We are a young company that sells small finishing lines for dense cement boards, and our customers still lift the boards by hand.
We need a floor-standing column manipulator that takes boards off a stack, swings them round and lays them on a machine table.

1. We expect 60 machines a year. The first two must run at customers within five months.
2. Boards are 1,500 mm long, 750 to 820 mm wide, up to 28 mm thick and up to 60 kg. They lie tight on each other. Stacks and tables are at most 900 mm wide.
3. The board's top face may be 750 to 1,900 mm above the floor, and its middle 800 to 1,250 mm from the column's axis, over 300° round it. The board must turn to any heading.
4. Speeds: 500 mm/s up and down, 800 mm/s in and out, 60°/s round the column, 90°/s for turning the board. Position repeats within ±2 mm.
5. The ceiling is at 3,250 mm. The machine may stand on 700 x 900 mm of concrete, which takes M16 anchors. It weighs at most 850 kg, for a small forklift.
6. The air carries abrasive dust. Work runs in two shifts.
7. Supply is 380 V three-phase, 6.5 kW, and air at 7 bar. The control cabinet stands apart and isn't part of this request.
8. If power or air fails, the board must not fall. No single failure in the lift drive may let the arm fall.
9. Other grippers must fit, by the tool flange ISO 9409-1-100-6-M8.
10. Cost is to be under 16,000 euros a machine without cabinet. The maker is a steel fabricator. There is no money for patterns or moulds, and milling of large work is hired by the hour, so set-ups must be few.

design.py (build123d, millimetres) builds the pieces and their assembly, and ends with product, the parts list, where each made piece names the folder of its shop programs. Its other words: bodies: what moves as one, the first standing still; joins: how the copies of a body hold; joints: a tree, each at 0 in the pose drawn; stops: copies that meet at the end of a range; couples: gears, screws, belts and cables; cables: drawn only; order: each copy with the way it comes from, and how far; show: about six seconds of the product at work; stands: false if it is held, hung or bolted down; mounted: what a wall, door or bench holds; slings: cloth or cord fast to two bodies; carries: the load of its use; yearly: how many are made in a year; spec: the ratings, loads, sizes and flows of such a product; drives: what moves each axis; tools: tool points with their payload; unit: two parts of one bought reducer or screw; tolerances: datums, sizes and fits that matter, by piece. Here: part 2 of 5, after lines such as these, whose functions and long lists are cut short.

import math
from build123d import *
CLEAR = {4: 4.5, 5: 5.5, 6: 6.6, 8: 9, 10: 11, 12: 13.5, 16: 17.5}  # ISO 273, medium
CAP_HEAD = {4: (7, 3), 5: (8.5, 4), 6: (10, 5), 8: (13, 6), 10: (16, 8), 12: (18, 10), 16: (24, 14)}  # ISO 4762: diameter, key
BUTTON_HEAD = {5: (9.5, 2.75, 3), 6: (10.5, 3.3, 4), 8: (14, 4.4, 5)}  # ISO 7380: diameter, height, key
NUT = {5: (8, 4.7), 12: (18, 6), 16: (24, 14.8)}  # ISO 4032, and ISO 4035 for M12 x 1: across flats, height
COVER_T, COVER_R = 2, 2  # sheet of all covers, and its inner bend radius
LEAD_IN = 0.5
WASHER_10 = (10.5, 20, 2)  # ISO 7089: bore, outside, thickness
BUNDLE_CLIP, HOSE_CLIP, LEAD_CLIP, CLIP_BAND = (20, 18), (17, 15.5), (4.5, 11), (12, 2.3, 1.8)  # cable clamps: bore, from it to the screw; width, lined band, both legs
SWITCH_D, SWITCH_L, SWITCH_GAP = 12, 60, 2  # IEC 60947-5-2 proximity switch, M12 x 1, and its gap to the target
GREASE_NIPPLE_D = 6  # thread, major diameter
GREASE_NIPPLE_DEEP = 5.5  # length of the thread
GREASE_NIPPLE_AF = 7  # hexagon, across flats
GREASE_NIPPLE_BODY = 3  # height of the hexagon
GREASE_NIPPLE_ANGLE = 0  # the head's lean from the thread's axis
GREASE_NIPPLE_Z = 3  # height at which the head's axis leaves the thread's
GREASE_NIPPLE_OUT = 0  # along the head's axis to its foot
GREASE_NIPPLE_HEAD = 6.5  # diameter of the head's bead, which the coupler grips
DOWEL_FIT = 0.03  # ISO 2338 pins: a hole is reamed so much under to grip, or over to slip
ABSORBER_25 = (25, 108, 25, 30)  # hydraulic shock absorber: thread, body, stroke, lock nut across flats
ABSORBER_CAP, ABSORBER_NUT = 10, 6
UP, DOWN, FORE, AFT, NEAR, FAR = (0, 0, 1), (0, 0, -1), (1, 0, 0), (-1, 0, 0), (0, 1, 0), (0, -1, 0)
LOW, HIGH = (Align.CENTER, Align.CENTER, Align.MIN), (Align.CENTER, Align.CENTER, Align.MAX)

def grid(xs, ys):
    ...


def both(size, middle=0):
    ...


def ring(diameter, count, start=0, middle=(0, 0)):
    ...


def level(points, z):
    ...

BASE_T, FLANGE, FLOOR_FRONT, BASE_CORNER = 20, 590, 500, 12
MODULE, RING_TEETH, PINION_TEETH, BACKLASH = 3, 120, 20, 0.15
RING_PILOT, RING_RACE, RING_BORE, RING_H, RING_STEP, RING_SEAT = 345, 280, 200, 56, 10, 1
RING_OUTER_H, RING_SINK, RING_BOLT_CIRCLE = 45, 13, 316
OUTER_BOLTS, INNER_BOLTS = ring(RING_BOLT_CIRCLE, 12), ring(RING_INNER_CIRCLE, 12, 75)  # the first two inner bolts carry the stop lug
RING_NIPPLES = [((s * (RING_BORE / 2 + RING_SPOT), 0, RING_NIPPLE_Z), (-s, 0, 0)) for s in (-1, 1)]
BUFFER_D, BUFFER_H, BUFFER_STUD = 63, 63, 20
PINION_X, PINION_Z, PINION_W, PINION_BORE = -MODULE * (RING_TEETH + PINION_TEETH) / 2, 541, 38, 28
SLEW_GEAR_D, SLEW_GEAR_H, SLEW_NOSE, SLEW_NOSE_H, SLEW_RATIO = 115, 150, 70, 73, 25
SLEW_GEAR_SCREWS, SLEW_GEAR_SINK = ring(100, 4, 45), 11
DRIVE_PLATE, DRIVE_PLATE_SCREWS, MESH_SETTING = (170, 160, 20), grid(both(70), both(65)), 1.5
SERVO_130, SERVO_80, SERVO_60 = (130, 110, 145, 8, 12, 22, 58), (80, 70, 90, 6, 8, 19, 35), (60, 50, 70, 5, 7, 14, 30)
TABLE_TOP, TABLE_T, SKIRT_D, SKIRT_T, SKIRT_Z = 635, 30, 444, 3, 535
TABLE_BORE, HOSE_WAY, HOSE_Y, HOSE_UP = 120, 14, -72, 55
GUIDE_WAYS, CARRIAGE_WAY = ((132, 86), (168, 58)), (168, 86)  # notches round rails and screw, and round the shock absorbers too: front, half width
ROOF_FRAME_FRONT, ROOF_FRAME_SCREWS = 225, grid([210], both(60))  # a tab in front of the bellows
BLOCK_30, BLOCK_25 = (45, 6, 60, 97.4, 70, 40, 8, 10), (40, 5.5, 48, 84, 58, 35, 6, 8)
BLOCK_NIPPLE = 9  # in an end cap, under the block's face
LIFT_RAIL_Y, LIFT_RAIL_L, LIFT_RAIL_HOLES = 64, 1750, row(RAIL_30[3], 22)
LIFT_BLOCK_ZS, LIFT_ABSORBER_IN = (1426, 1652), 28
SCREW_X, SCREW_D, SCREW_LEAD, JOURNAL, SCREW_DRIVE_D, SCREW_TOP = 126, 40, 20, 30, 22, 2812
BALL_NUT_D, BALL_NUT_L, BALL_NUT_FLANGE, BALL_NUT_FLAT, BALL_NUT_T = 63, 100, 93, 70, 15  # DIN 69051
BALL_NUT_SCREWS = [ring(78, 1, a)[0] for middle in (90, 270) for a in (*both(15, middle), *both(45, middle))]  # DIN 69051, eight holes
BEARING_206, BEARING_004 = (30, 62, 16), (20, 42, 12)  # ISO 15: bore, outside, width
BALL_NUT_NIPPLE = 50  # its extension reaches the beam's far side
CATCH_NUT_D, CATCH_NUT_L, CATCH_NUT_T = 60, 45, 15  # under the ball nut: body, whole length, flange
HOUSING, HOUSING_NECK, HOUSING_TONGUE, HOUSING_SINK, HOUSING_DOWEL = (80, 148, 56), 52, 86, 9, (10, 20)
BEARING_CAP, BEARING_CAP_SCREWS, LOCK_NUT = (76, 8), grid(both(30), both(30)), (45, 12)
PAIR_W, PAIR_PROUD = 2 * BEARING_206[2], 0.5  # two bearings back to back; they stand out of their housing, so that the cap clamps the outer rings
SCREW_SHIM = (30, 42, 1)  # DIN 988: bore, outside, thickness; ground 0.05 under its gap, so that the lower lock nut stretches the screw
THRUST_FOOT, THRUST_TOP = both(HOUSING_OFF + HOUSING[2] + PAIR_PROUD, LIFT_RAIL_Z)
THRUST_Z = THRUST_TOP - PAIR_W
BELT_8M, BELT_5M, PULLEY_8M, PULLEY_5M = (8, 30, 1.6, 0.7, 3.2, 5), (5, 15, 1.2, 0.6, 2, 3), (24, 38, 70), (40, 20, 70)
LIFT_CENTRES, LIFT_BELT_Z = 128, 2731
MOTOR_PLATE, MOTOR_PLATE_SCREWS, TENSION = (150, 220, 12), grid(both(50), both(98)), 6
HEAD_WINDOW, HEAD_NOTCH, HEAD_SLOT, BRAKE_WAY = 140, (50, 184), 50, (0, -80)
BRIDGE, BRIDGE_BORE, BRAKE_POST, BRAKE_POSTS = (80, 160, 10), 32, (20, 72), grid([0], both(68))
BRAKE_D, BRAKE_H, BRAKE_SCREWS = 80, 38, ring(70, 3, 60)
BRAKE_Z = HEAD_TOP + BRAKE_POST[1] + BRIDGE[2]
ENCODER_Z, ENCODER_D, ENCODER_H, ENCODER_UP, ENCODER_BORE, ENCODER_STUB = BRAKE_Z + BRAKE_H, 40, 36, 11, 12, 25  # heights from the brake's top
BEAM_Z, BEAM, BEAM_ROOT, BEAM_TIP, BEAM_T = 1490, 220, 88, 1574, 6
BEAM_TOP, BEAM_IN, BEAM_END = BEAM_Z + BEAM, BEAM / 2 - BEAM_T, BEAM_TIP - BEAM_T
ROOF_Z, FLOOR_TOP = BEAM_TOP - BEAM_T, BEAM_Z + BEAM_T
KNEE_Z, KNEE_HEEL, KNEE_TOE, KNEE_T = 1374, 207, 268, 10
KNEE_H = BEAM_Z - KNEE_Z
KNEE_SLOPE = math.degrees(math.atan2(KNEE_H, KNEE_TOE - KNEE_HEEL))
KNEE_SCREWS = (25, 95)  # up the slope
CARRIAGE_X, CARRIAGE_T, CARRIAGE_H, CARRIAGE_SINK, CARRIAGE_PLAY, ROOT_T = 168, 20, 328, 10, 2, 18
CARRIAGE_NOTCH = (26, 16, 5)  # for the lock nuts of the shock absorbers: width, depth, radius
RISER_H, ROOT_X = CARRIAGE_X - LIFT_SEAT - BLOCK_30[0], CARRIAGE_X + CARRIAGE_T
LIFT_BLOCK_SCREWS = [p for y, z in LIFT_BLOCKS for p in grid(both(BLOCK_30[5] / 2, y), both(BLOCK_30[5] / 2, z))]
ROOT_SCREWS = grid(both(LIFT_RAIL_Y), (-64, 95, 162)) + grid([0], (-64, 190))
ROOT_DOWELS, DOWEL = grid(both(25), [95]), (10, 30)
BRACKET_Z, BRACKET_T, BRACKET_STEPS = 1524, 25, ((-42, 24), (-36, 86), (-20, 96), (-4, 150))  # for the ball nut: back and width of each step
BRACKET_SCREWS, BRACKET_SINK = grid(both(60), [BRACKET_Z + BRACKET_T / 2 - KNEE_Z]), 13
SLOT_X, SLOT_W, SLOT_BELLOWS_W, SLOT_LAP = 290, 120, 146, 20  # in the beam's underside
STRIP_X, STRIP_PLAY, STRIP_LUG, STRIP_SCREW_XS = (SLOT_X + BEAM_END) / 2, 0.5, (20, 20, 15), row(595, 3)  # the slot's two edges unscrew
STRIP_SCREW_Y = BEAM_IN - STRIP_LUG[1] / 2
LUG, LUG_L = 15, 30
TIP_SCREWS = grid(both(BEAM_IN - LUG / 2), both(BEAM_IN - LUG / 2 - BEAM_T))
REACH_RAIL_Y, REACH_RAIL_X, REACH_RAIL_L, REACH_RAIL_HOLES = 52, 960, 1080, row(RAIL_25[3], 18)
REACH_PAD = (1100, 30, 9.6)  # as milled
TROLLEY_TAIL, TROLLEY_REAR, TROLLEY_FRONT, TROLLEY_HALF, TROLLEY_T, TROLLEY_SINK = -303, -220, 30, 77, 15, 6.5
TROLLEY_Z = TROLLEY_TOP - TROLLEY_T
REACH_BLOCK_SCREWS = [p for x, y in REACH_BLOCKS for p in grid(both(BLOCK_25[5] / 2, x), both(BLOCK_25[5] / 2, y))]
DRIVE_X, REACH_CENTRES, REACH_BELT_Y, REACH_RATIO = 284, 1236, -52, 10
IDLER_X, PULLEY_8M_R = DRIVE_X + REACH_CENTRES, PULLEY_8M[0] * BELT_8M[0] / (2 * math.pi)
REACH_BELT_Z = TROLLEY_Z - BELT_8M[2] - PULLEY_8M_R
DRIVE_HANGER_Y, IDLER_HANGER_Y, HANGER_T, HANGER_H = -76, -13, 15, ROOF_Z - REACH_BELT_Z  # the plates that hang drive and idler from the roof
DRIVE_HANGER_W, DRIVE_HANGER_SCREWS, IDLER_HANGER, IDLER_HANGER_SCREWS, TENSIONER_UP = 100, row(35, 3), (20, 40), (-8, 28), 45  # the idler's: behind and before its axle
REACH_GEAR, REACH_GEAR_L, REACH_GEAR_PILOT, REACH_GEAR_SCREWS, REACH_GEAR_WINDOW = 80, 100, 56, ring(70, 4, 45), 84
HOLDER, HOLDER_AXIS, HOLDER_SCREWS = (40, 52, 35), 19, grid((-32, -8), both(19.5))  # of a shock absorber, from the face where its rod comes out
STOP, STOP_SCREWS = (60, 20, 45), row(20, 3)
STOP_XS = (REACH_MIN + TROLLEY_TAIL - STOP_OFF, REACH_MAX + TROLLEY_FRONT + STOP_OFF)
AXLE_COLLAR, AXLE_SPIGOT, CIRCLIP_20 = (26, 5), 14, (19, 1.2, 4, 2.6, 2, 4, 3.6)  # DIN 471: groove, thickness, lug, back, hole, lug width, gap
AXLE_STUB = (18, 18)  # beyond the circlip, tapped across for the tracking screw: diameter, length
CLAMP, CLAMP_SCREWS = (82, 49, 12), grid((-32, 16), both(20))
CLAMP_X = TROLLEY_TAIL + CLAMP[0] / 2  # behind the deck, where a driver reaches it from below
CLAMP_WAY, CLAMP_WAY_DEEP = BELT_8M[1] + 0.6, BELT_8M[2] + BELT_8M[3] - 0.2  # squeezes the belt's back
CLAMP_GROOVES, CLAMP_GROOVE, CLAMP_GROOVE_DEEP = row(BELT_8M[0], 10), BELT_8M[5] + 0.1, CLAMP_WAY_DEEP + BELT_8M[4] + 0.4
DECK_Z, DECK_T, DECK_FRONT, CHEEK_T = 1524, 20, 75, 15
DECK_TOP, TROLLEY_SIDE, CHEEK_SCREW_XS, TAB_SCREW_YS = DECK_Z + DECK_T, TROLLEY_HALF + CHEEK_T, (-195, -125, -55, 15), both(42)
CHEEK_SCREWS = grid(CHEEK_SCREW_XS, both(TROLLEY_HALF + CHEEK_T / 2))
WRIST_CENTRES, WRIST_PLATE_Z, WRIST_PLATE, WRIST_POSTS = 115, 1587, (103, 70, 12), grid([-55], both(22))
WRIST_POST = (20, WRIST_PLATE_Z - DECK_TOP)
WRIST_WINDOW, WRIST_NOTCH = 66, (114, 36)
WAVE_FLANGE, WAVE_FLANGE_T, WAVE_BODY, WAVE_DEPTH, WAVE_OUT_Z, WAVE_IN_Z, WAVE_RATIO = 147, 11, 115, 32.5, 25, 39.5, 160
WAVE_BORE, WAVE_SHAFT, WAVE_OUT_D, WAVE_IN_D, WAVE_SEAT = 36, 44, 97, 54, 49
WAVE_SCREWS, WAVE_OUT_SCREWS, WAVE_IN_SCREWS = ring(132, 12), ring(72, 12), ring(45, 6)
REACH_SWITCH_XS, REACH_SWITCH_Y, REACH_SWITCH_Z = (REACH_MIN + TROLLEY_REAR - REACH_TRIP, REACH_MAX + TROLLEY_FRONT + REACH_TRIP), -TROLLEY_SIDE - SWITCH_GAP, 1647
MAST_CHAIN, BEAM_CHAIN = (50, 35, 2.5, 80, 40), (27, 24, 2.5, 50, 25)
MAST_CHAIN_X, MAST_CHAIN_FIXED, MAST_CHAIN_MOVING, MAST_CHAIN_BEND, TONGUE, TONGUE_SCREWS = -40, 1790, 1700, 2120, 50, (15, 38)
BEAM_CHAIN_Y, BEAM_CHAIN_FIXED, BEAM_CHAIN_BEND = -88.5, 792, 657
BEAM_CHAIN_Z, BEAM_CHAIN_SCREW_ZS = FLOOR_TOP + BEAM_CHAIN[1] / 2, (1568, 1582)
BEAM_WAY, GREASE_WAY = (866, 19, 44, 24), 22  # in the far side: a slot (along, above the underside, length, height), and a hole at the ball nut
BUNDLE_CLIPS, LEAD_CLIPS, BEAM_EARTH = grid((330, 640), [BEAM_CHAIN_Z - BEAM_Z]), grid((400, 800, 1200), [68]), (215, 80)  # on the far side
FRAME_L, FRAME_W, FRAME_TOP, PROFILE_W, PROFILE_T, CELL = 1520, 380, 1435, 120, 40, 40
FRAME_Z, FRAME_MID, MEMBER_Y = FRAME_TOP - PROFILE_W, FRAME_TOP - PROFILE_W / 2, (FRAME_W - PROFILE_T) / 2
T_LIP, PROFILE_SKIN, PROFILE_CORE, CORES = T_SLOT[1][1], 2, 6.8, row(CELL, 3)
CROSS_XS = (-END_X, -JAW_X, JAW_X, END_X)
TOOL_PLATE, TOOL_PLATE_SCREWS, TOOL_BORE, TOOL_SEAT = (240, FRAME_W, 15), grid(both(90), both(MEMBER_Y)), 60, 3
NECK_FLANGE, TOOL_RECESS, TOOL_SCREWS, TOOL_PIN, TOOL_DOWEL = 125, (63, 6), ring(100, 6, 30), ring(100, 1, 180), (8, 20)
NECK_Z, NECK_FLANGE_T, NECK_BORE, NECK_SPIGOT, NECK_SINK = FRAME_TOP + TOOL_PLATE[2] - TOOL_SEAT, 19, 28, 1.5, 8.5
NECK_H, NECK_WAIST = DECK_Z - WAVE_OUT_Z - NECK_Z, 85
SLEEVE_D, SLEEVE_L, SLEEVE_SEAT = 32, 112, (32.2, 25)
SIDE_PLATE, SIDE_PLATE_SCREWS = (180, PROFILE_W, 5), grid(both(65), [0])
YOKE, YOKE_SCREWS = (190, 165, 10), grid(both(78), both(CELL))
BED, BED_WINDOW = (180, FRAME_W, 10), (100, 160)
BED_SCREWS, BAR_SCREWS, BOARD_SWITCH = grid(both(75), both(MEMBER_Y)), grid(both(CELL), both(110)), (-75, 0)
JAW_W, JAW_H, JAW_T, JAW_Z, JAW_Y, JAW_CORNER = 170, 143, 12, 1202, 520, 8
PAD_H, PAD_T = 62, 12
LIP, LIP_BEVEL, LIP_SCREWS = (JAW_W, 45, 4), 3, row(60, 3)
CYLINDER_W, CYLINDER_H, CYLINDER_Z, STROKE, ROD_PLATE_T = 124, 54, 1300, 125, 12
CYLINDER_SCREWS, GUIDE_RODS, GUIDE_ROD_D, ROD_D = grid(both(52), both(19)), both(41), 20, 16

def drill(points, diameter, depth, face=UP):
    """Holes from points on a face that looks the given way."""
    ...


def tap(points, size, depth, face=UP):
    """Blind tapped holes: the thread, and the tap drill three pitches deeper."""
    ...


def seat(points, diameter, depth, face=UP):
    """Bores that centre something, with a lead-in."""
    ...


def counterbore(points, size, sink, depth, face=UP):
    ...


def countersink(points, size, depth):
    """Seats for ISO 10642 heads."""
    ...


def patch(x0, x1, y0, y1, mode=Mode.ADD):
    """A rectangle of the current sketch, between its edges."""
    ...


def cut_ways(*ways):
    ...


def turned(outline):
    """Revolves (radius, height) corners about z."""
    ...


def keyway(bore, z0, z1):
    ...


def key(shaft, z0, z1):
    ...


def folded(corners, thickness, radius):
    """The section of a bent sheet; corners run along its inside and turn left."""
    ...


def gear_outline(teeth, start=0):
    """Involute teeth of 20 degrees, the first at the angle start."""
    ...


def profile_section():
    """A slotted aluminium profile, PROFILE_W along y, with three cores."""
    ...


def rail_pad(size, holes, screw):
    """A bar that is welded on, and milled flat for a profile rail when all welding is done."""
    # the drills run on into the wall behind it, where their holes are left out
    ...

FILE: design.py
def make_bearing_cap():
    """Clamps the outer rings. Its screws, tightened to 3 N m, lie flush, so that a hook spanner swings round the lock nut."""
    square, thickness = BEARING_CAP
    with BuildPart() as cap:
        with BuildSketch():
            RectangleRounded(square, square, 8)
            Circle(HOUSING_NECK / 2, mode=Mode.SUBTRACT)
        extrude(amount=thickness)
        countersink(level(BEARING_CAP_SCREWS, thickness), 6, thickness)
    return cap.part


def make_lift_motor_plate():
    with BuildPart() as plate:
        with BuildSketch():
            RectangleRounded(*MOTOR_PLATE[:2], 8)
            with Locations(*MOTOR_PLATE_SCREWS):  # slots, to tension the belt
                SlotCenterToCenter(TENSION, CLEAR[8], mode=Mode.SUBTRACT)
        extrude(amount=MOTOR_PLATE[2])
        seat([(0, 0, 0)], SERVO_130[1], MOTOR_PLATE[2], DOWN)
        drill(level(ring(SERVO_130[2], 4, 45), MOTOR_PLATE[2]), 8, MOTOR_PLATE[2])
        drill([(*BRAKE_WAY, MOTOR_PLATE[2])], HOSE_WAY, MOTOR_PLATE[2])
    return plate.part


def make_brake_bridge():
    with BuildPart() as bridge:
        with BuildSketch():
            RectangleRounded(*BRIDGE[:2], 12)
            Circle(BRIDGE_BORE / 2, mode=Mode.SUBTRACT)
        extrude(amount=BRIDGE[2])
        drill(level(BRAKE_POSTS, BRIDGE[2]), CLEAR[8], BRIDGE[2])
        drill(level(BRAKE_SCREWS, BRIDGE[2]), 4, BRIDGE[2])
    return bridge.part


def spacer(diameter, length):
    with BuildPart() as post:
        Cylinder(diameter / 2, length, align=LOW)
        drill([(0, 0, length)], CLEAR[8], length)
    return post.part


def make_brake_post():
    return spacer(*BRAKE_POST)


# ================================================================ carriage
def make_carriage_plate():
    width, depth, radius = CARRIAGE_NOTCH
    with BuildPart() as plate:
        with BuildSketch():
            patch(*both(BEAM / 2 - KNEE_T - CARRIAGE_PLAY), CARRIAGE_PLAY, CARRIAGE_H)
            with Locations(*grid(both(LIFT_RAIL_Y), (CARRIAGE_PLAY, CARRIAGE_H))):
                RectangleRounded(width, 2 * depth, radius, mode=Mode.SUBTRACT)
        extrude(amount=CARRIAGE_T)
        counterbore(level(LIFT_BLOCK_SCREWS, CARRIAGE_T), 8, CARRIAGE_SINK, CARRIAGE_T)
        counterbore(level(BRACKET_SCREWS, CARRIAGE_T), 12, BRACKET_SINK, CARRIAGE_T)
        drill([(y, z + KNEE_H, CARRIAGE_T) for y, z in ROOT_SCREWS], 12, CARRIAGE_T)
        seat([(y, z + KNEE_H, CARRIAGE_T) for y, z in ROOT_DOWELS], DOWEL[0] - DOWEL_FIT, CARRIAGE_T)
    return plate.part


def make_riser():
    """Stands between a rail block and the carriage plate, so that the ball screw passes, and carries a shock absorber."""
    with BuildPart() as riser:
        Box(BLOCK_30[2], BLOCK_30[4], RISER_H, align=LOW)
        drill(level(grid(both(BLOCK_30[5] / 2), both(BLOCK_30[5] / 2)), RISER_H), CLEAR[8], RISER_H)
        tap([(0, BLOCK_30[4] / 2, RISER_H / 2)], ABSORBER_25[0], LIFT_ABSORBER_IN + 3, NEAR)
    return riser.part


KNEE_FOLD = [(BEAM_ROOT, 0), (KNEE_HEEL, 0), (KNEE_TOE, KNEE_H)]
KNEE_WAY = Vector(math.cos(math.radians(KNEE_SLOPE)), math.sin(math.radians(KNEE_SLOPE)))
KNEE_OUT = Vector(KNEE_WAY.Y, -KNEE_WAY.X)
KNEE_HOLES = [Vector(KNEE_HEEL, 0) + KNEE_WAY * s for s in KNEE_SCREWS]
KNEE_COVER_SCREWS = [p + KNEE_OUT * COVER_T + Vector(0, 0, z) for p in KNEE_HOLES for z in (KNEE_T / 2, BEAM - KNEE_T / 2)]


def make_knee_cheek():
    with BuildPart() as cheek:
        with BuildSketch() as outline:
            Polygon(*KNEE_FOLD, (BEAM_ROOT, KNEE_H), align=None)
            fillet(outline.vertices().group_by(Axis.Y)[0].sort_by(Axis.X)[-1], COVER_R)
        extrude(amount=KNEE_T)
        tap([p + Vector(0, 0, KNEE_T / 2) for p in KNEE_HOLES], 5, 10, KNEE_OUT)
    return cheek.part


def make_knee_cover():
    """Closes the knee, and is the upper end frame of the lower bellows."""
    with BuildPart() as cover:
        extrude(folded(KNEE_FOLD, COVER_T, COVER_R), BEAM, dir=UP)
        with BuildSketch(Plane.XZ):
            patch(0, CARRIAGE_WAY[0], *both(CARRIAGE_WAY[1], BEAM / 2))
        extrude(amount=COVER_T, mode=Mode.SUBTRACT)
        drill(KNEE_COVER_SCREWS, CLEAR[5], COVER_T, KNEE_OUT)
    return cover.part


def make_nut_bracket():
    front = CARRIAGE_X - SCREW_X
    with BuildPart() as bracket:
        with BuildSketch():
            for back, width in BRACKET_STEPS:
                patch(back, front, -width / 2, width / 2)
        extrude(amount=BRACKET_T)
        seat([(0, 0, 0)], BALL_NUT_D, BRACKET_T, DOWN)
        drill(level(BALL_NUT_SCREWS, BRACKET_T), 8, BRACKET_T)
        tap([(front, y, BRACKET_T / 2) for y, _ in BRACKET_SCREWS], 12, 21, FORE)
    return bracket.part


# ================================================================ beam
def make_root_plate():
    """Reaches down between the knee's cheeks. Its face and two dowels alone place the beam on the carriage."""
    with BuildPart() as plate:
        with BuildSketch():
            patch(-BEAM_IN, BEAM_IN, 0, BEAM - BEAM_T)
            patch(*both(BEAM / 2 - KNEE_T), CARRIAGE_PLAY - KNEE_H, 0)
        extrude(amount=ROOT_T)
        drill(level(ROOT_SCREWS, ROOT_T), CLEAR[12], ROOT_T)
        seat(level(ROOT_DOWELS, 0), DOWEL[0] + DOWEL_FIT, ROOT_T, DOWN)
    return plate.part


def make_beam_side():
    with BuildPart() as side:
        with BuildSketch():
            patch(BEAM_ROOT, BEAM_END, 0, BEAM)
        extrude(amount=BEAM_T)
    return side.part


MAST_CHAIN_SCREWS = [(MAST_CHAIN_X + 2 * MAST_CHAIN[3], MAST_CHAIN_MOVING - s - BEAM_Z) for s in TONGUE_SCREWS]
BEAM_CHAIN_SCREWS = [(BEAM_CHAIN_FIXED - s, BEAM_CHAIN_Z - BEAM_Z) for s in TONGUE_SCREWS]
CLIP_SCREWS = [(x, y + clip[1]) for clip, places in ((BUNDLE_CLIP, BUNDLE_CLIPS), (LEAD_CLIP, LEAD_CLIPS)) for x, y in places]


def make_beam_cable_side():
    with BuildPart() as side:
        add(make_beam_side())
        with BuildSketch():
            with Locations(BEAM_WAY[:2]):
                SlotOverall(*BEAM_WAY[2:])
            with Locations((DRIVE_X, REACH_BELT_Z - BEAM_Z)):
                RectangleRounded(REACH_GEAR_WINDOW, REACH_GEAR_WINDOW, 8)
            with Locations((SCREW_X, BRACKET_Z - BALL_NUT_T / 2 - BEAM_Z)):
                Circle(GREASE_WAY / 2)
        extrude(amount=BEAM_T, mode=Mode.SUBTRACT)
        drill(level(MAST_CHAIN_SCREWS, BEAM_T), 6, BEAM_T)
        drill(level(BEAM_CHAIN_SCREWS, BEAM_T), CLEAR[4], BEAM_T)
        drill(level([*CLIP_SCREWS, BEAM_EARTH], BEAM_T), 5, BEAM_T)
        drill([(x, REACH_SWITCH_Z - BEAM_Z, BEAM_T) for x in REACH_SWITCH_XS], SWITCH_D, BEAM_T)
    return side.part


DRIVE_ROOF_SCREWS = [(DRIVE_X + x, DRIVE_HANGER_Y - HANGER_T / 2) for x in DRIVE_HANGER_SCREWS]
IDLER_ROOF_SCREWS = [(IDLER_X + x, IDLER_HANGER_Y - HANGER_T / 2) for x in IDLER_HANGER_SCREWS]
STOP_ROOF_SCREWS = [(x + s, 0) for x in STOP_XS for s in STOP_SCREWS]
TENSIONER = (IDLER_HANGER_Y - HANGER_T / 2, REACH_BELT_Z + TENSIONER_UP - BEAM_Z - BEAM / 2)
TRACKER = (2 * REACH_BELT_Y - TENSIONER[0], TENSIONER[1] - TENSIONER_UP)  # a screw on each side of the belt draws the idler out and sets it square


def make_beam_roof():
    with BuildPart() as roof:
        with BuildSketch():
            patch(BEAM_ROOT, BEAM_END, -BEAM_IN, BEAM_IN)
            cut_ways(CARRIAGE_WAY)
            with Locations(*IDLER_ROOF_SCREWS):
                SlotCenterToCenter(TENSION, CLEAR[8], mode=Mode.SUBTRACT)
        extrude(amount=BEAM_T)
        drill(level(DRIVE_ROOF_SCREWS + STOP_ROOF_SCREWS, BEAM_T), CLEAR[8], BEAM_T)
        drill(level(ROOF_FRAME_SCREWS, BEAM_T), 5, BEAM_T)
    return roof.part


def make_beam_floor():
    """Closes the root only: the rest of the underside stays open for machining and fitting."""
    with BuildPart() as floor:
        with BuildSketch():
            patch(ROOT_X + ROOT_T, SLOT_X, -BEAM_IN, BEAM_IN)
        extrude(amount=BEAM_T)
    return floor.part


def make_slot_strip():
    """An edge of the slot, drawn from below; the bellows and the cable chain lie on it."""
    with BuildPart() as strip:
        with BuildSketch():
            patch(*both(BEAM_END - STRIP_X - STRIP_PLAY), SLOT_W / 2, BEAM_IN - STRIP_PLAY)
        extrude(amount=BEAM_T)
        countersink([(x, STRIP_SCREW_Y, BEAM_T) for x in STRIP_SCREW_XS], 6, BEAM_T)
    return strip.part


def make_strip_lug():
    with BuildPart() as lug:
        Box(*STRIP_LUG, align=LOW)
        drill([(0, 0, STRIP_LUG[2])], 6, STRIP_LUG[2])
    return lug.part


def make_reach_pad():
    return rail_pad(REACH_PAD, REACH_RAIL_HOLES, 6)


def make_rail_stop():
    """Hangs from the roof between the rails, where a shock absorber of the trolley meets it."""
    with BuildPart() as stop:
        Box(*STOP, align=LOW)
        tap([(x, 0, STOP[2]) for x in STOP_SCREWS], 8, 17)
    return stop.part


def make_corner_lug():
    with BuildPart() as lug:
        Box(LUG, LUG, LUG_L, align=LOW)
        tap([(0, 0, LUG_L)], 6, 13)
    return lug.part


def make_tip_plate():
    with BuildPart() as plate:
        Box(BEAM, BEAM, BEAM_T, align=LOW)
        countersink(level(TIP_SCREWS, BEAM_T), 6, BEAM_T)
        drill(level([TENSIONER, TRACKER], BEAM_T), CLEAR[8], BEAM_T)
    return plate.part


def make_drive_hanger():
    with BuildPart() as hanger:
        with BuildSketch():
            Circle(DRIVE_HANGER_W / 2)
            patch(-DRIVE_HANGER_W / 2, DRIVE_HANGER_W / 2, 0, HANGER_H)
        extrude(amount=HANGER_T)
        seat([(0, 0, HANGER_T)], REACH_GEAR_PILOT, HANGER_T)
        drill(level(REACH_GEAR_SCREWS, HANGER_T), CLEAR[6], HANGER_T)
        tap([(x, HANGER_H, HANGER_T / 2) for x in DRIVE_HANGER_SCREWS], 8, 17, NEAR)
    return hanger.part


def make_idler_hanger():
    behind, before = IDLER_HANGER
    with BuildPart() as hanger:
        with BuildSketch() as outline:
            patch(-behind, before, -behind, HANGER_H)
            fillet(outline.vertices().group_by(Axis.Y)[0], 10)
        extrude(amount=HANGER_T)
        seat([(0, 0, HANGER_T)], BEARING_004[0], HANGER_T)
        tap([(x, HANGER_H, HANGER_T / 2) for x in IDLER_HANGER_SCREWS], 8, 17, NEAR)
        tap([(before, TENSIONER_UP, HANGER_T / 2)], 8, 26, FORE)
    return hanger.part


AXLE_CLIP_Z = AXLE_COLLAR[1] + PULLEY_8M[1]
AXLE_END, AXLE_THREAD = AXLE_CLIP_Z + 5, 17
AXLE_TIP, AXLE_TRACKER = AXLE_END + AXLE_STUB[1], (AXLE_STUB[0] / 2, 0, IDLER_HANGER_Y - HANGER_T - TRACKER[0])


def make_idler_axle():
    journal, collar, spigot, stub = BEARING_004[0] / 2 + 0.005, AXLE_COLLAR[0] / 2, BEARING_004[0] / 2 - 0.01, AXLE_STUB[0] / 2
    with BuildPart() as axle:
        turned([(0, -AXLE_SPIGOT), (spigot - 1, -AXLE_SPIGOT), (spigot, 1 - AXLE_SPIGOT), (spigot, 0), (collar, 0), (collar, AXLE_COLLAR[1]), (journal, AXLE_COLLAR[1]), (journal, AXLE_END - 1),
                (stub, AXLE_END), (stub, AXLE_TIP - 1), (stub - 1, AXLE_TIP), (0, AXLE_TIP)])
        with BuildSketch(Plane.XY.offset(AXLE_CLIP_Z)):  # circlip groove
            Circle(collar)
            Circle(CIRCLIP_20[0] / 2, mode=Mode.SUBTRACT)
        extrude(amount=CIRCLIP_20[1] + 0.1, mode=Mode.SUBTRACT)
        tap([(0, 0, -AXLE_SPIGOT)], 8, AXLE_THREAD, DOWN)
        drill([AXLE_TRACKER], 8, AXLE_STUB[0], FORE)
    return axle.part


# ================================================================ trolley
HOLDER_ENDS = ((TROLLEY_TAIL, -1), (TROLLEY_FRONT, 1))


def make_trolley_top():
    with BuildPart() as top:
        with BuildSketch():
            patch(TROLLEY_REAR, TROLLEY_FRONT, -TROLLEY_SIDE, TROLLEY_SIDE)  # its far edge works the limit switches
            patch(TROLLEY_TAIL, TROLLEY_REAR, -TROLLEY_HALF, TROLLEY_HALF)
            with Locations((-WRIST_CENTRES, 0)):  # the wrist motor stands through it
                RectangleRounded(WRIST_WINDOW, WRIST_WINDOW, 5, mode=Mode.SUBTRACT)
            with Locations((-WRIST_CENTRES - WRIST_WINDOW / 2, 0)):
                RectangleRounded(*WRIST_NOTCH, 5, mode=Mode.SUBTRACT)
        extrude(amount=TROLLEY_T)
        counterbore(level(REACH_BLOCK_SCREWS, 0), 6, TROLLEY_SINK, TROLLEY_T, DOWN)
        drill([(CLAMP_X + x, REACH_BELT_Y + y, TROLLEY_T) for x, y in CLAMP_SCREWS], 5, TROLLEY_T)
        drill([(end + s * x, y, TROLLEY_T) for end, s in HOLDER_ENDS for x, y in HOLDER_SCREWS], 6, TROLLEY_T)
        drill(level(CHEEK_SCREWS, TROLLEY_T), CLEAR[6], TROLLEY_T)
    return top.part


def make_absorber_holder():
    with BuildPart() as holder:
        Box(*HOLDER, align=(Align.MAX, Align.CENTER, Align.MIN))
        drill([(0, 0, HOLDER_AXIS)], ABSORBER_25[0], HOLDER[0], FORE)
        drill(level(HOLDER_SCREWS, HOLDER[2]), CLEAR[6], HOLDER[2])
    return holder.part


WRIST_POST_SCREWS = [(x - WRIST_CENTRES, y) for x, y in WRIST_POSTS]

def make_trolley_deck():
    with BuildPart() as deck:
        with BuildSketch():
            patch(TROLLEY_REAR, DECK_FRONT, -TROLLEY_SIDE, TROLLEY_SIDE)
            with Locations(*WRIST_POST_SCREWS):  # slots, to tension the wrist belt from below
                SlotCenterToCenter(TENSION, CLEAR[8], mode=Mode.SUBTRACT)
        extrude(amount=DECK_T)
        seat([(0, 0, 0)], WAVE_BODY, DECK_T, DOWN)
        drill(level(WAVE_SCREWS, DECK_T), 5, DECK_T)
        counterbore(level(CHEEK_SCREWS, 0), 6, TROLLEY_SINK, DECK_T, DOWN)
        for x, face in ((TROLLEY_REAR, AFT), (DECK_FRONT, FORE)):
            tap([(x, y, DECK_T / 2) for y in TAB_SCREW_YS], 5, 10, face)
    return deck.part


CHEEK_H = TROLLEY_Z - DECK_TOP


def make_trolley_cheek():
    """Stands between deck and top, so that the load hangs along the screws."""
    with BuildPart() as cheek:
        with BuildSketch():
            patch(TROLLEY_REAR, TROLLEY_FRONT, 0, CHEEK_H)
        extrude(amount=CHEEK_T)
        for y, face in ((0, FAR), (CHEEK_H, NEAR)):
            tap([(x, y, CHEEK_T / 2) for x in CHEEK_SCREW_XS], 6, 19, face)
        tap([(TROLLEY_REAR, z - DECK_TOP, CHEEK_T / 2) for z in BEAM_CHAIN_SCREW_ZS], 5, 11, AFT)
    return cheek.part


def make_wrist_motor_plate():
    length, width, thickness = WRIST_PLATE
    with BuildPart() as plate:
        with BuildSketch():
            patch(width / 2 - length, width / 2, -width / 2, width / 2)
        extrude(amount=thickness)
        seat([(0, 0, thickness)], SERVO_60[1], thickness)
        drill(level(ring(SERVO_60[2], 4, 45), thickness), 5, thickness)
        drill(level(WRIST_POSTS, thickness), 8, thickness)
    return plate.part


def make_wrist_post():
    return spacer(*WRIST_POST)


def make_belt_clamp():
    """Holds both ends of the reach belt against the trolley, by five teeth each."""
    with BuildPart() as clamp:
        Box(*CLAMP, align=LOW)
        Box(CLAMP[0], CLAMP_WAY, CLAMP_WAY_DEEP, align=LOW, mode=Mode.SUBTRACT)
        with BuildSketch():
            with Locations(*grid(CLAMP_GROOVES, [0])):
                SlotCenterToCenter(BELT_8M[1], CLAMP_GROOVE, rotation=90)
        extrude(amount=CLAMP_GROOVE_DEEP, mode=Mode.SUBTRACT)
        drill(level(CLAMP_SCREWS, CLAMP[2]), CLEAR[5], CLAMP[2])
    return clamp.part


def make_bellows_tab():
    with BuildPart() as tab:
        with BuildSketch():
            patch(-SLOT_BELLOWS_W / 2, SLOT_BELLOWS_W / 2, FLOOR_TOP + 1 - DECK_Z, DECK_T)
        extrude(amount=COVER_T)
        drill([(y, DECK_T / 2, COVER_T) for y in TAB_SCREW_YS], CLEAR[5], COVER_T)
    return tab.part


# ================================================================ gripper
def make_wrist_neck():
    bore, flange, body, spigot = NECK_BORE / 2, NECK_FLANGE / 2 - 0.02, NECK_WAIST / 2, WAVE_SEAT / 2 - 0.02
    with BuildPart() as neck:
        turned([(bore, 0), (flange - LEAD_IN, 0), (flange, LEAD_IN), (flange, NECK_FLANGE_T - 1), (flange - 1, NECK_FLANGE_T),
                (body, NECK_FLANGE_T), (body, NECK_H), (spigot, NECK_H), (spigot, NECK_H + NECK_SPIGOT), (bore, NECK_H + NECK_SPIGOT)])
        seat([(0, 0, 0)], *TOOL_RECESS, DOWN)
        counterbore(level(WAVE_OUT_SCREWS, 0), 5, NECK_SINK, NECK_H, DOWN)
        drill(level(TOOL_SCREWS, NECK_FLANGE_T), 8, NECK_FLANGE_T)
        seat(level(TOOL_PIN, 0), TOOL_DOWEL[0] + DOWEL_FIT, NECK_FLANGE_T, DOWN)
        drill([(0, 0, NECK_H + NECK_SPIGOT)], *SLEEVE_SEAT)
    return neck.part


def make_cable_sleeve():
    """Turns with the gripper, and keeps hose and cable off the reducer's fast hollow shaft."""
    with BuildPart() as sleeve:
        Cylinder(SLEEVE_D / 2, SLEEVE_L, align=LOW)
        drill([(0, 0, SLEEVE_L)], NECK_BORE, SLEEVE_L)
    return sleeve.part


def make_tool_plate():
    with BuildPart() as plate:
        with BuildSketch():
            RectangleRounded(*TOOL_PLATE[:2], 10)
        extrude(amount=TOOL_PLATE[2])
        seat([(0, 0, TOOL_PLATE[2])], NECK_FLANGE + 0.1, TOOL_SEAT)
        drill([(0, 0, TOOL_PLATE[2])], TOOL_BORE, TOOL_PLATE[2])
        seat(level(TOOL_PIN, TOOL_PLATE[2] - TOOL_SEAT), TOOL_DOWEL[0] - DOWEL_FIT, TOOL_PLATE[2])
        drill(level(TOOL_SCREWS + TOOL_PLATE_SCREWS, TOOL_PLATE[2]), CLEAR[8], TOOL_PLATE[2])
    return plate.part


MEMBER_HOLES = [(PROFILE_T / 2, y, FRAME_L / 2 + x) for x in CROSS_XS for y in CORES]
CORE_THREAD = 24


def make_long_member():
    with BuildPart() as member:
        extrude(profile_section(), FRAME_L, dir=UP)
        drill(MEMBER_HOLES, CLEAR[8], PROFILE_T, FORE)
    return member.part


def make_cross_member():
    length = FRAME_W - 2 * PROFILE_T
    with BuildPart() as member:
        extrude(profile_section(), length, dir=UP)
        drill(level(grid([0], CORES), length), 8, CORE_THREAD)
        drill(level(grid([0], CORES), 0), 8, CORE_THREAD, DOWN)
    return member.part


def make_side_plate():
    with BuildPart() as plate:
        with BuildSketch():
            RectangleRounded(*SIDE_PLATE[:2], 3)
        extrude(amount=SIDE_PLATE[2])
        drill(level(SIDE_PLATE_SCREWS + grid([0], CORES), SIDE_PLATE[2]), CLEAR[8], SIDE_PLATE[2])
    return plate.part


def make_cylinder_plate():
    """Ties a cross member to the frame and carries a clamp cylinder; the countersinks face the frame."""
    with BuildPart() as plate:
        with BuildSketch() as outline:
            patch(-YOKE[0] / 2, YOKE[0] / 2, -PROFILE_W / 2, PROFILE_W / 2)
            patch(-CYLINDER_W / 2 - 5, CYLINDER_W / 2 + 5, PROFILE_W / 2 - YOKE[1], 0)
            fillet(outline.vertices(), 5)
        extrude(amount=YOKE[2])
        drill(level(YOKE_SCREWS + grid([0], CORES), YOKE[2]), CLEAR[8], YOKE[2])
        drill([(x, CYLINDER_Z - FRAME_MID, YOKE[2]) for x in GUIDE_RODS], GUIDE_ROD_D + 2, YOKE[2])
        countersink([(x, y + CYLINDER_Z - FRAME_MID, YOKE[2]) for x, y in CYLINDER_SCREWS], 8, YOKE[2])
    return plate.part


def make_bed_plate():
    with BuildPart() as bed:
        with BuildSketch():
            RectangleRounded(*BED[:2], 5)
            RectangleRounded(*BED_WINDOW, 15, mode=Mode.SUBTRACT)
        extrude(amount=BED[2])
        drill(level(BED_SCREWS, BED[2]), CLEAR[8], BED[2])
        countersink(level(BAR_SCREWS, BED[2]), 8, BED[2])
        drill([(*BOARD_SWITCH, BED[2])], SWITCH_D, BED[2])
    return bed.part


JAW_SCREWS = [(x, y + CYLINDER_Z - JAW_Z) for x, y in CYLINDER_SCREWS]


def make_moving_jaw():
    with BuildPart() as plate:
        with BuildSketch() as outline:
            patch(-JAW_W / 2, JAW_W / 2, 0, JAW_H)
            fillet(outline.vertices().group_by(Axis.Y)[-1], JAW_CORNER)
        extrude(amount=JAW_T)
        drill(level(JAW_SCREWS, JAW_T), CLEAR[8], JAW_T)
        tap([(x, 0, JAW_T / 2) for x in LIP_SCREWS], 6, 15, FAR)
    return plate.part


LIP_TIP = LIP[1] - JAW_T / 2


def make_jaw_lip():
    """Reaches under the lifted board; its bevel leads in an edge that sags."""
    with BuildPart() as lip:
        with BuildSketch():
            patch(-LIP[0] / 2, LIP[0] / 2, -JAW_T / 2, LIP_TIP)
        extrude(amount=LIP[2])
        chamfer(lip.edges().filter_by(Axis.X).group_by(Axis.Y)[-1].sort_by(Axis.Z)[0], LIP_BEVEL)
        drill([(x, 0, LIP[2]) for x in LIP_SCREWS], CLEAR[6], LIP[2])
    return lip.part


def make_moving_pad():
    with BuildPart() as pad:
        with BuildSketch():
            RectangleRounded(JAW_W, PAD_H, 2)
        extrude(amount=PAD_T)
    return pad.part


# ================================================================ standard fasteners
def hex_socket(across, top, depth):
    with BuildSketch(Plane.XY.offset(top)) as socket:
        RegularPolygon(across / 2, 6, major_radius=False)
    extrude(socket.sketch, -depth, mode=Mode.SUBTRACT)


def make_cap_screw(size, length):
    head, across = CAP_HEAD[size]
    with BuildPart() as screw:
        turned([(0, -length), (size / 2 - 0.6, -length), (size / 2, 0.6 - length), (size / 2, 0), (head / 2, 0), (head / 2, 0.9 * size), (0.45 * head, size), (0, size)])
        hex_socket(across, size, 0.55 * size)
    return screw.part


def make_button_screw(size, length):
    head, height, across = BUTTON_HEAD[size]
    with BuildPart() as screw:
        with BuildSketch(Plane.XZ):
            with BuildLine():
                Polyline((0.22 * head, height), (0, height), (0, -length), (size / 2 - 0.6, -length), (size / 2, 0.6 - length), (size / 2, 0), (head / 2, 0), (head / 2, 0.15 * height))
                RadiusArc((0.22 * head, height), (head / 2, 0.15 * height), 0.6 * head)
            make_face()
        revolve(axis=Axis.Z)
        hex_socket(across, height, 0.6 * height)
    return screw.part


def make_flat_screw(size, length):
    with BuildPart() as screw:
        turned([(0, -length), (size / 2 - 0.6, -length), (size / 2, 0.6 - length), (size / 2, -0.62 * size), (1.12 * size, 0), (0, 0)])
        hex_socket(BUTTON_HEAD[size][2], 0, 0.4 * size)
    return screw.part


def make_hex_bolt(size, length):
    with BuildPart() as bolt:
        turned([(0, -length), (size / 2 - 0.6, -length), (size / 2, 0.6 - length), (size / 2, 0), (0, 0)])
        with BuildSketch():
            RegularPolygon(NUT[size][0] / 2, 6, major_radius=False)
        extrude(amount=0.625 * size)
    return bolt.part


def make_set_screw(length):
    with BuildPart() as screw:
        turned([(0, -length), (1.9, -length), (2.5, 0.6 - length), (2.5, 0), (0, 0)])
        hex_socket(2.5, 0, 2)
    return screw.part


def make_nut(size):
    across, height = NUT[size]
    with BuildPart() as nut:
        with BuildSketch():
            RegularPolygon(across / 2, 6, major_radius=False)
            Circle(size / 2, mode=Mode.SUBTRACT)
        extrude(amount=height)
    return nut.part


def make_anchor():
    # stud, washer and nut of a wedge anchor, without the 100 mm that stand in the concrete
    with BuildPart() as anchor:
        turned([(0, -BASE_T), (8, -BASE_T), (8, 0), (15, 0), (15, 3), (8, 3), (8, 24), (7, 25), (0, 25)])
        with BuildSketch(Plane.XY.offset(3)):
            RegularPolygon(NUT[16][0] / 2, 6, major_radius=False)
        extrude(amount=NUT[16][1])
    return anchor.part


def make_washer():
    bore, outside, thickness = WASHER_10
    with BuildPart() as washer:
        Cylinder(outside / 2, thickness, align=LOW)
        drill([(0, 0, thickness)], bore, thickness)
    return washer.part


def make_screw_shim():
    bore, outside, thickness = SCREW_SHIM
    with BuildPart() as shim:
        Cylinder(outside / 2, thickness, align=LOW)
        drill([(0, 0, thickness)], bore, thickness)
    return shim.part


def make_dowel(diameter, length):
    with BuildPart() as dowel:
        Cylinder(diameter / 2, length, align=LOW)
        chamfer(dowel.edges().filter_by(GeomType.CIRCLE), 1)
    return dowel.part


def make_slot_nut(size):
    half, ball = [(4.35, -6.4), (6.75, -4), (6.75, 0), (3.9, 0), (3.9, 1.2)], 3.5
    with BuildPart() as nut:
        with BuildSketch(Plane.YZ.offset(-8)):
            Polygon(*half, *[(-y, z) for y, z in half[::-1]], align=None)
        extrude(amount=22)
        with Locations((13.4 - ball / 2, 0, ball / 2 - 7.7)):
            Sphere(ball / 2)  # the sprung ball, which presses on the slot's floor
        drill([(0, 0, 1.2)], size, 7.6)
    return nut.part


def make_circlip(size):
    groove, thickness, lug, back, hole, wide, gap = size
    inner, apart = groove / 2, (gap + wide) / 2
    with BuildPart() as clip:
        with BuildSketch() as flat:
            with Locations((0, 0.2 * back)):
                Circle(inner + 0.8 * back)
            with Locations(*grid(both(apart), [-0.6 * inner])):
                Rectangle(wide, inner + lug, align=(Align.CENTER, Align.MAX))
            Circle(inner + lug, mode=Mode.INTERSECT)
            Circle(inner, mode=Mode.SUBTRACT)
            Rectangle(gap, inner + 2 * lug, align=(Align.CENTER, Align.MAX), mode=Mode.SUBTRACT)
            fillet(flat.vertices(), 0.15 * back)
            with Locations(*grid(both(apart), [-math.sqrt((inner + lug - hole) ** 2 - apart**2)])):
                Circle(hole / 2, mode=Mode.SUBTRACT)
        extrude(amount=thickness)
    return clip.part


def make_lock_nut():
    with BuildPart() as nut:
        Cylinder(LOCK_NUT[0] / 2, LOCK_NUT[1], align=LOW)
        with PolarLocations(LOCK_NUT[0] / 2, 4):
            Box(4, 5, LOCK_NUT[1], align=LOW, mode=Mode.SUBTRACT)
        drill([(0, 0, LOCK_NUT[1])], JOURNAL, LOCK_NUT[1])
    return nut.part


def make_buffer():
    with BuildPart() as buffer:
        turned([(0, -BUFFER_STUD), (6, -BUFFER_STUD), (6, 0), (BUFFER_D / 2, 0), (BUFFER_D / 2, BUFFER_H - 5), (BUFFER_D / 2 - 5, BUFFER_H), (0, BUFFER_H)])
    return buffer.part


def make_absorber(size, nut_z):
    """Its body ends at the origin, with the rod out; the lock nut stands at nut_z."""
    thread, body, stroke, across = size
    rod, cap = 0.15 * thread, 0.38 * thread
    with BuildPart() as absorber:
        turned([(0, -body), (thread / 2 - 1, -body), (thread / 2, 1 - body), (thread / 2, 0), (rod, 0), (rod, stroke), (cap, stroke), (cap, stroke + ABSORBER_CAP - 1), (cap - 1, stroke + ABSORBER_CAP), (0, stroke + ABSORBER_CAP)])
        with BuildSketch(Plane.XY.offset(nut_z)):
            RegularPolygon(across / 2, 6, major_radius=False)
        extrude(amount=ABSORBER_NUT)
    return absorber.part


def make_grease_nipple_nipple():
    lean = math.radians(GREASE_NIPPLE_ANGLE)
    along = (math.sin(lean), 0, math.cos(lean))
    with BuildPart() as nipple:
        Cylinder(GREASE_NIPPLE_D / 2, GREASE_NIPPLE_DEEP, align=(Align.CENTER, Align.CENTER, Align.MAX))
        chamfer(nipple.edges().group_by(Axis.Z)[0], 0.6)
        with BuildSketch():
            RegularPolygon(GREASE_NIPPLE_AF / 2, 6, major_radius=False, rotation=30)  # a flat faces +x
        extrude(amount=GREASE_NIPPLE_BODY)
        with BuildSketch(Plane(origin=(0, 0, GREASE_NIPPLE_Z), x_dir=(along[2], 0, -along[0]), z_dir=(0, -1, 0))):  # half the head
            f = GREASE_NIPPLE_OUT
            Polygon((0, 0), (3, 0), (3, f), (2.45, f + 1.4), (2.45, f + 2.8), (GREASE_NIPPLE_HEAD / 2, f + 3.8), (GREASE_NIPPLE_HEAD / 2, f + 4.9), (1.6, f + 7.5), (0, f + 7.5), align=None)
        revolve(axis=Axis((0, 0, GREASE_NIPPLE_Z), along))
        with Locations(Plane(origin=(0, 0, GREASE_NIPPLE_Z), x_dir=(along[2], 0, -along[0]), z_dir=along).offset(GREASE_NIPPLE_OUT + 7.5)):
            Cylinder(1, 1, mode=Mode.SUBTRACT)
            with Locations((0, 0, -0.9)):
                Sphere(0.9)  # the ball that closes it
        with Locations((0, 0, -GREASE_NIPPLE_DEEP)):
            Cylinder(1.25, GREASE_NIPPLE_DEEP + GREASE_NIPPLE_Z, align=(Align.CENTER, Align.CENTER, Align.MIN), mode=Mode.SUBTRACT)
    return nipple.part


def make_long_nipple():
    bead = GREASE_NIPPLE_HEAD / 2
    head = [(3, 0), (2.45, 1.4), (2.45, 2.8), (bead, 3.8), (bead, 4.9), (1.6, 7.5), (0, 7.5)]
    with BuildPart() as nipple:
        turned([(0, -GREASE_NIPPLE_DEEP), (4, -GREASE_NIPPLE_DEEP), (4, 0), (3, 1), *[(r, BALL_NUT_NIPPLE + z) for r, z in head]])
        with BuildSketch():
            RegularPolygon(9 / 2, 6, major_radius=False)
        extrude(amount=BALL_NUT_NIPPLE)
    return nipple.part


# ================================================================ bought bearings and guides
def make_bearing_ring(size, outer):
    bore, outside, width = size
    split = {BEARING_206: 46, BEARING_004: 27}[size]
    with BuildPart() as race:
        with BuildSketch():
            Circle((outside if outer else split) / 2)
            Circle((split + 0.1 if outer else bore) / 2, mode=Mode.SUBTRACT)
        extrude(amount=width)
    return race.part


def make_slewing_outer():
    with BuildPart() as race:
        Cylinder(RING_PILOT / 2, RING_STEP, align=LOW)
        extrude(Pos(0, 0, RING_STEP) * gear_outline(RING_TEETH, 180 / RING_TEETH), RING_OUTER_H - RING_STEP, dir=UP)
        drill([(0, 0, RING_OUTER_H)], RING_RACE + 0.2, RING_OUTER_H)
        counterbore(level(OUTER_BOLTS, RING_OUTER_H), 12, RING_SINK, RING_OUTER_H)
    return race.part


def make_slewing_inner():
    with BuildPart() as race:
        turned([(RING_BORE / 2, RING_STEP), (RING_RACE / 2, RING_STEP), (RING_RACE / 2, RING_H), (RING_BORE / 2, RING_H)])
        drill(level(INNER_BOLTS, RING_H), CLEAR[12], RING_H)
        for point, face in RING_NIPPLES:
            drill([point], 10, 5, -Vector(face))
            drill([point], 6, GREASE_NIPPLE_DEEP + 2, face)
    return race.part


def rail_section(rail, play=0):
    wide, high, waist = rail[0] / 2 + play, rail[1], rail[2] / 2 + play
    half = [(wide, -play), (wide, 0.45 * high), (waist, 0.58 * high), (waist, 0.68 * high), (wide, 0.8 * high), (wide, 0.95 * high + play), (wide - 0.05 * high, high + play)]
    with BuildSketch(Plane.YZ) as section:
        Polygon(*half, *[(-y, z) for y, z in half[::-1]], align=None)
    return section.sketch


def make_rail(rail, length, holes):
    with BuildPart() as bar:
        extrude(rail_section(rail), length / 2, both=True)
        with Locations(*[(x, 0, rail[1]) for x in holes]):
            CounterBoreHole(rail[4] / 2, rail[5] / 2, rail[6], rail[1])
    return bar.part


def make_block(rail, block):
    height, gap, width, length, steel, pitch, thread, deep = block
    with BuildPart() as runner:
        with Locations((0, 0, gap)):
            Box(steel, width, height - gap, align=LOW)
            Box(length, width - 2, height - gap - 2, align=LOW)
        extrude(rail_section(rail, 0.05), length / 2, both=True, mode=Mode.SUBTRACT)
        drill(level(grid(both(pitch / 2), both(pitch / 2)), height), thread, deep)
        drill([(length / 2, 0, height - BLOCK_NIPPLE)], 6, GREASE_NIPPLE_DEEP + 2, FORE)
    return runner.part


SCREW_FOOT, SCREW_SHOULDER, SCREW_THREAD_END = THRUST_FOOT - LOCK_NUT[1] - LEAD_IN, THRUST_FOOT + PAIR_W + SCREW_SHIM[2], THRUST_TOP + LOCK_NUT[1] + 3
FOOT_THREAD_END = THRUST_FOOT + 2  # runs on under the bearing, so that the nut has thread to draw on


def make_ball_screw():
    ball, neck, drive = SCREW_D / 2, JOURNAL / 2, SCREW_DRIVE_D / 2
    journal, foot = neck + 0.005, neck - 0.005  # k5 above; g5 below, where the lock nut draws it through its bearings
    stub, end = ENCODER_BORE / 2 - 0.01, ENCODER_Z + ENCODER_STUB  # g6
    with BuildPart() as screw:
        turned([(0, SCREW_FOOT), (neck - LEAD_IN, SCREW_FOOT), (neck, SCREW_FOOT + LEAD_IN), (neck, FOOT_THREAD_END), (foot, FOOT_THREAD_END), (foot, SCREW_SHOULDER), (ball, SCREW_SHOULDER),
                (ball, THRUST_Z), (journal, THRUST_Z), (journal, THRUST_TOP), (neck, THRUST_TOP), (neck, SCREW_THREAD_END), (drive, SCREW_THREAD_END), (drive, SCREW_TOP),
                (stub, SCREW_TOP), (stub, end - LEAD_IN), (stub - LEAD_IN, end), (0, end)])
        key(SCREW_DRIVE_D, LIFT_BELT_Z - 17, LIFT_BELT_Z + 17)
        key(SCREW_DRIVE_D, BRAKE_Z + 2, BRAKE_Z + 22)
    return screw.part


BALL_NUT_PORT = (0, -BALL_NUT_FLANGE / 2, -BALL_NUT_T / 2)


def make_ball_nut():
    with BuildPart() as nut:
        Cylinder(BALL_NUT_FLANGE / 2, BALL_NUT_T, align=HIGH)
        Box(BALL_NUT_FLAT, BALL_NUT_FLANGE, BALL_NUT_T, align=HIGH, mode=Mode.INTERSECT)
        Cylinder(BALL_NUT_D / 2 - 0.02, BALL_NUT_L - BALL_NUT_T, align=LOW)
        drill(level(BALL_NUT_SCREWS, 0), CLEAR[8], BALL_NUT_T)
        drill([(0, 0, BALL_NUT_L - BALL_NUT_T)], SCREW_D + 0.4, BALL_NUT_L)
        drill([BALL_NUT_PORT], 8, GREASE_NIPPLE_DEEP + 2, FAR)
    return nut.part


def make_catch_nut():
    """Carries the arm if the balls are lost. Its thread, which runs free in the screw's track, is left out."""
    with BuildPart() as nut:
        Cylinder(BALL_NUT_FLANGE / 2, CATCH_NUT_T, align=HIGH)
        Box(BALL_NUT_FLAT, BALL_NUT_FLANGE, CATCH_NUT_T, align=HIGH, mode=Mode.INTERSECT)
        Cylinder(CATCH_NUT_D / 2, CATCH_NUT_L, align=HIGH)
        drill(level(BALL_NUT_SCREWS, 0), CLEAR[8], CATCH_NUT_T)
        drill([(0, 0, 0)], SCREW_D + 0.4, CATCH_NUT_L)
    return nut.part


# ================================================================ bought motors, reducers, brake and belts
def servo_plugs(face, length):
    """Power and encoder plug: outer face, middle along the motor, edge length."""
    return (0.68 * face[0], -0.66 * length, 0.22 * face[0]), (0.5 * face[0], -0.91 * length, 0.16 * face[0])


def make_servo_case(face, length):
    square, pilot, circle, screw, flange, shaft, _ = face
    flute, body = circle / 2 * math.cos(math.pi / 4) - CAP_HEAD[screw][0] / 2 - 1.5, 0.82 * length
    with BuildPart() as case:
        with BuildSketch():
            RectangleRounded(square, square, square / 14)
        extrude(amount=-flange)
        with BuildSketch(Plane.XY.offset(-flange)) as stator:
            Rectangle(square, 2 * flute)
            Rectangle(2 * flute, square)
            fillet(stator.vertices(), square / 30)
        extrude(amount=flange - body)
        with Locations((0, 0, -body)):
            Cylinder(0.36 * square, length - body, align=HIGH)
        Cylinder(pilot / 2 - 0.02, 3, align=LOW)
        for out, along, size in servo_plugs(face, length):
            with Locations((out, 0, along)):
                Box(square / 4, size, size, align=(Align.MAX, Align.CENTER, Align.CENTER))
        drill(level(ring(circle, 4, 45), 0), CLEAR[screw], flange)
        drill([(0, 0, 3)], shaft + 0.1, 28)
    return case.part


def make_servo_shaft(face):
    shaft, length = face[5:]
    with BuildPart() as rotor:
        turned([(0, -24), (shaft / 2, -24), (shaft / 2, length - 0.5), (shaft / 2 - 0.5, length), (0, length)])
        key(shaft, 0.3 * length, length - 2)
    return rotor.part


SLEEVE_SCREW_Z, SLEEVE_ACCESS = 22, 9


def make_gear_input(face, length):
    """A reducer's keyed sleeve and sun shaft, from the motor's flange on."""
    shaft, reach = face[5:]
    with BuildPart() as sleeve:
        turned([(0, reach + 1), (shaft / 2, reach + 1), (shaft / 2, 6), (shaft / 2 + 6, 6), (shaft / 2 + 6, reach + 7), (7, reach + 7), (7, length), (0, length)])
        keyway(shaft, 6, reach + 1)
        drill([(0, shaft, SLEEVE_SCREW_Z)], 5, shaft, NEAR)
    return sleeve.part


SLEW_GEAR_Z = TABLE_TOP + DRIVE_PLATE[2]
SLEW_SUN, SLEW_ADAPTER, SLEW_SHAFT_END = 70, 40, PINION_Z + 0.5 - SLEW_GEAR_Z


def make_slew_gear_case():
    with BuildPart() as case:
        Cylinder(SLEW_NOSE / 2 - 0.02, DRIVE_PLATE[2] - 2, align=HIGH)
        Cylinder(SLEW_NOSE / 2 - 2, SLEW_NOSE_H, align=HIGH)
        Cylinder(SLEW_GEAR_D / 2, SLEW_GEAR_H, align=LOW)
        with BuildSketch(Plane.XY.offset(SLEW_GEAR_H)):
            RectangleRounded(SERVO_130[0], SERVO_130[0], 9)
        extrude(amount=-SLEW_ADAPTER)
        drill([(0, 0, SLEW_GEAR_H)], SERVO_130[1], 4)
        drill([(0, 0, SLEW_GEAR_H)], SERVO_130[5] + 12.1, SLEW_GEAR_H + SLEW_NOSE_H)
        drill(level(ring(SERVO_130[2], 4, 45), SLEW_GEAR_H), 8, 16)
        drill(level(SLEW_GEAR_SCREWS, 0), 10, 18, DOWN)
        drill([(0, -SERVO_130[0] / 2, SLEW_GEAR_H - SLEEVE_SCREW_Z)], SLEEVE_ACCESS, SERVO_130[0] / 2, FAR)
    return case.part


def make_slew_gear_output():
    shoulder, collar = PINION_Z + PINION_W - SLEW_GEAR_Z, SERVO_130[5] / 2 + 6
    with BuildPart() as shaft:
        turned([(0, SLEW_SHAFT_END), (PINION_BORE / 2, SLEW_SHAFT_END), (PINION_BORE / 2, shoulder), (collar, shoulder), (collar, SLEW_SUN), (0, SLEW_SUN)])
        key(PINION_BORE, SLEW_SHAFT_END + 2, shoulder - 2)
        drill([(0, 0, SLEW_SHAFT_END)], 8, 20, DOWN)
    return shaft.part


REACH_SHOULDER, REACH_COLLAR, REACH_SUN = REACH_BELT_Y - PULLEY_8M[1] / 2 - DRIVE_HANGER_Y + HANGER_T, 13, -REACH_GEAR_L / 2


def make_reach_gear_case():
    with BuildPart() as case:
        Cylinder(REACH_GEAR_PILOT / 2 - 0.02, 4, align=LOW)
        with BuildSketch():
            RectangleRounded(REACH_GEAR, REACH_GEAR, 6)
        extrude(amount=-REACH_GEAR_L)
        drill([(0, 0, 4)], 2 * REACH_COLLAR + 0.1, REACH_GEAR_L)
        drill([(0, 0, -REACH_GEAR_L)], SERVO_80[1], 4, DOWN)
        drill([(0, 0, -REACH_GEAR_L)], SERVO_80[5] + 12.1, REACH_GEAR_L + REACH_SUN, DOWN)
        drill(level(ring(SERVO_80[2], 4, 45), -REACH_GEAR_L), 6, 14, DOWN)
        drill(level(REACH_GEAR_SCREWS, 0), 6, 12)
        drill([(0, -REACH_GEAR / 2, SLEEVE_SCREW_Z - REACH_GEAR_L)], SLEEVE_ACCESS, REACH_GEAR / 2, FAR)
    return case.part


def make_reach_gear_output():
    end = REACH_SHOULDER + PULLEY_8M[1]
    with BuildPart() as shaft:
        turned([(0, REACH_SUN), (REACH_COLLAR, REACH_SUN), (REACH_COLLAR, REACH_SHOULDER), (SCREW_DRIVE_D / 2, REACH_SHOULDER), (SCREW_DRIVE_D / 2, end), (0, end)])
        key(SCREW_DRIVE_D, REACH_SHOULDER + 2, end - 2)
    return shaft.part


def make_wave_housing():
    with BuildPart() as case:
        with Locations((0, 0, -WAVE_DEPTH)):
            Cylinder(WAVE_BODY / 2 - 0.02, WAVE_DEPTH + WAVE_OUT_Z - 1, align=LOW)
        chamfer(case.edges().filter_by(GeomType.CIRCLE), 0.8)
        Cylinder(WAVE_FLANGE / 2, WAVE_FLANGE_T, align=LOW)
        drill(level(WAVE_SCREWS, WAVE_FLANGE_T), CLEAR[5], WAVE_FLANGE_T)
        drill([(0, 0, WAVE_OUT_Z)], WAVE_OUT_D + 0.2, WAVE_OUT_Z - 2)
        drill([(0, 0, WAVE_OUT_Z)], WAVE_SHAFT + 0.2, WAVE_OUT_Z + WAVE_DEPTH)
    return case.part


def make_wave_output():
    with BuildPart() as disc:
        turned([(WAVE_SHAFT / 2 + 0.45, 2.3), (WAVE_OUT_D / 2, 2.3), (WAVE_OUT_D / 2, WAVE_OUT_Z), (WAVE_SHAFT / 2 + 0.45, WAVE_OUT_Z)])
        drill([(0, 0, WAVE_OUT_Z)], WAVE_SEAT, 2)
        drill(level(WAVE_OUT_SCREWS, WAVE_OUT_Z), 5, 7.5)
    return disc.part


def make_wave_input():
    bore, shaft, collar, step = WAVE_BORE / 2, WAVE_SHAFT / 2, WAVE_IN_D / 2, -WAVE_DEPTH - 0.4
    with BuildPart() as tube:
        turned([(bore, -WAVE_IN_Z), (collar, -WAVE_IN_Z), (collar, step), (shaft, step), (shaft, WAVE_OUT_Z / 2), (bore, WAVE_OUT_Z / 2)])
        drill(level(WAVE_IN_SCREWS, -WAVE_IN_Z), 4, 4.5, DOWN)
    return tube.part


BRAKE_HUB, BRAKE_HUB_H = 36, 26


def make_brake_body():
    with BuildPart() as body:
        Cylinder(BRAKE_D / 2, BRAKE_H, align=LOW)
        chamfer(body.edges().filter_by(GeomType.CIRCLE).sort_by(Axis.Z)[-1], 1)
        drill([(0, 0, BRAKE_H)], BRAKE_HUB + 0.2, BRAKE_H)
        drill([(0, 0, 0)], BRAKE_D - 19, 9, DOWN)
        drill(level(BRAKE_SCREWS, BRAKE_H), CLEAR[4], BRAKE_H)
    return body.part
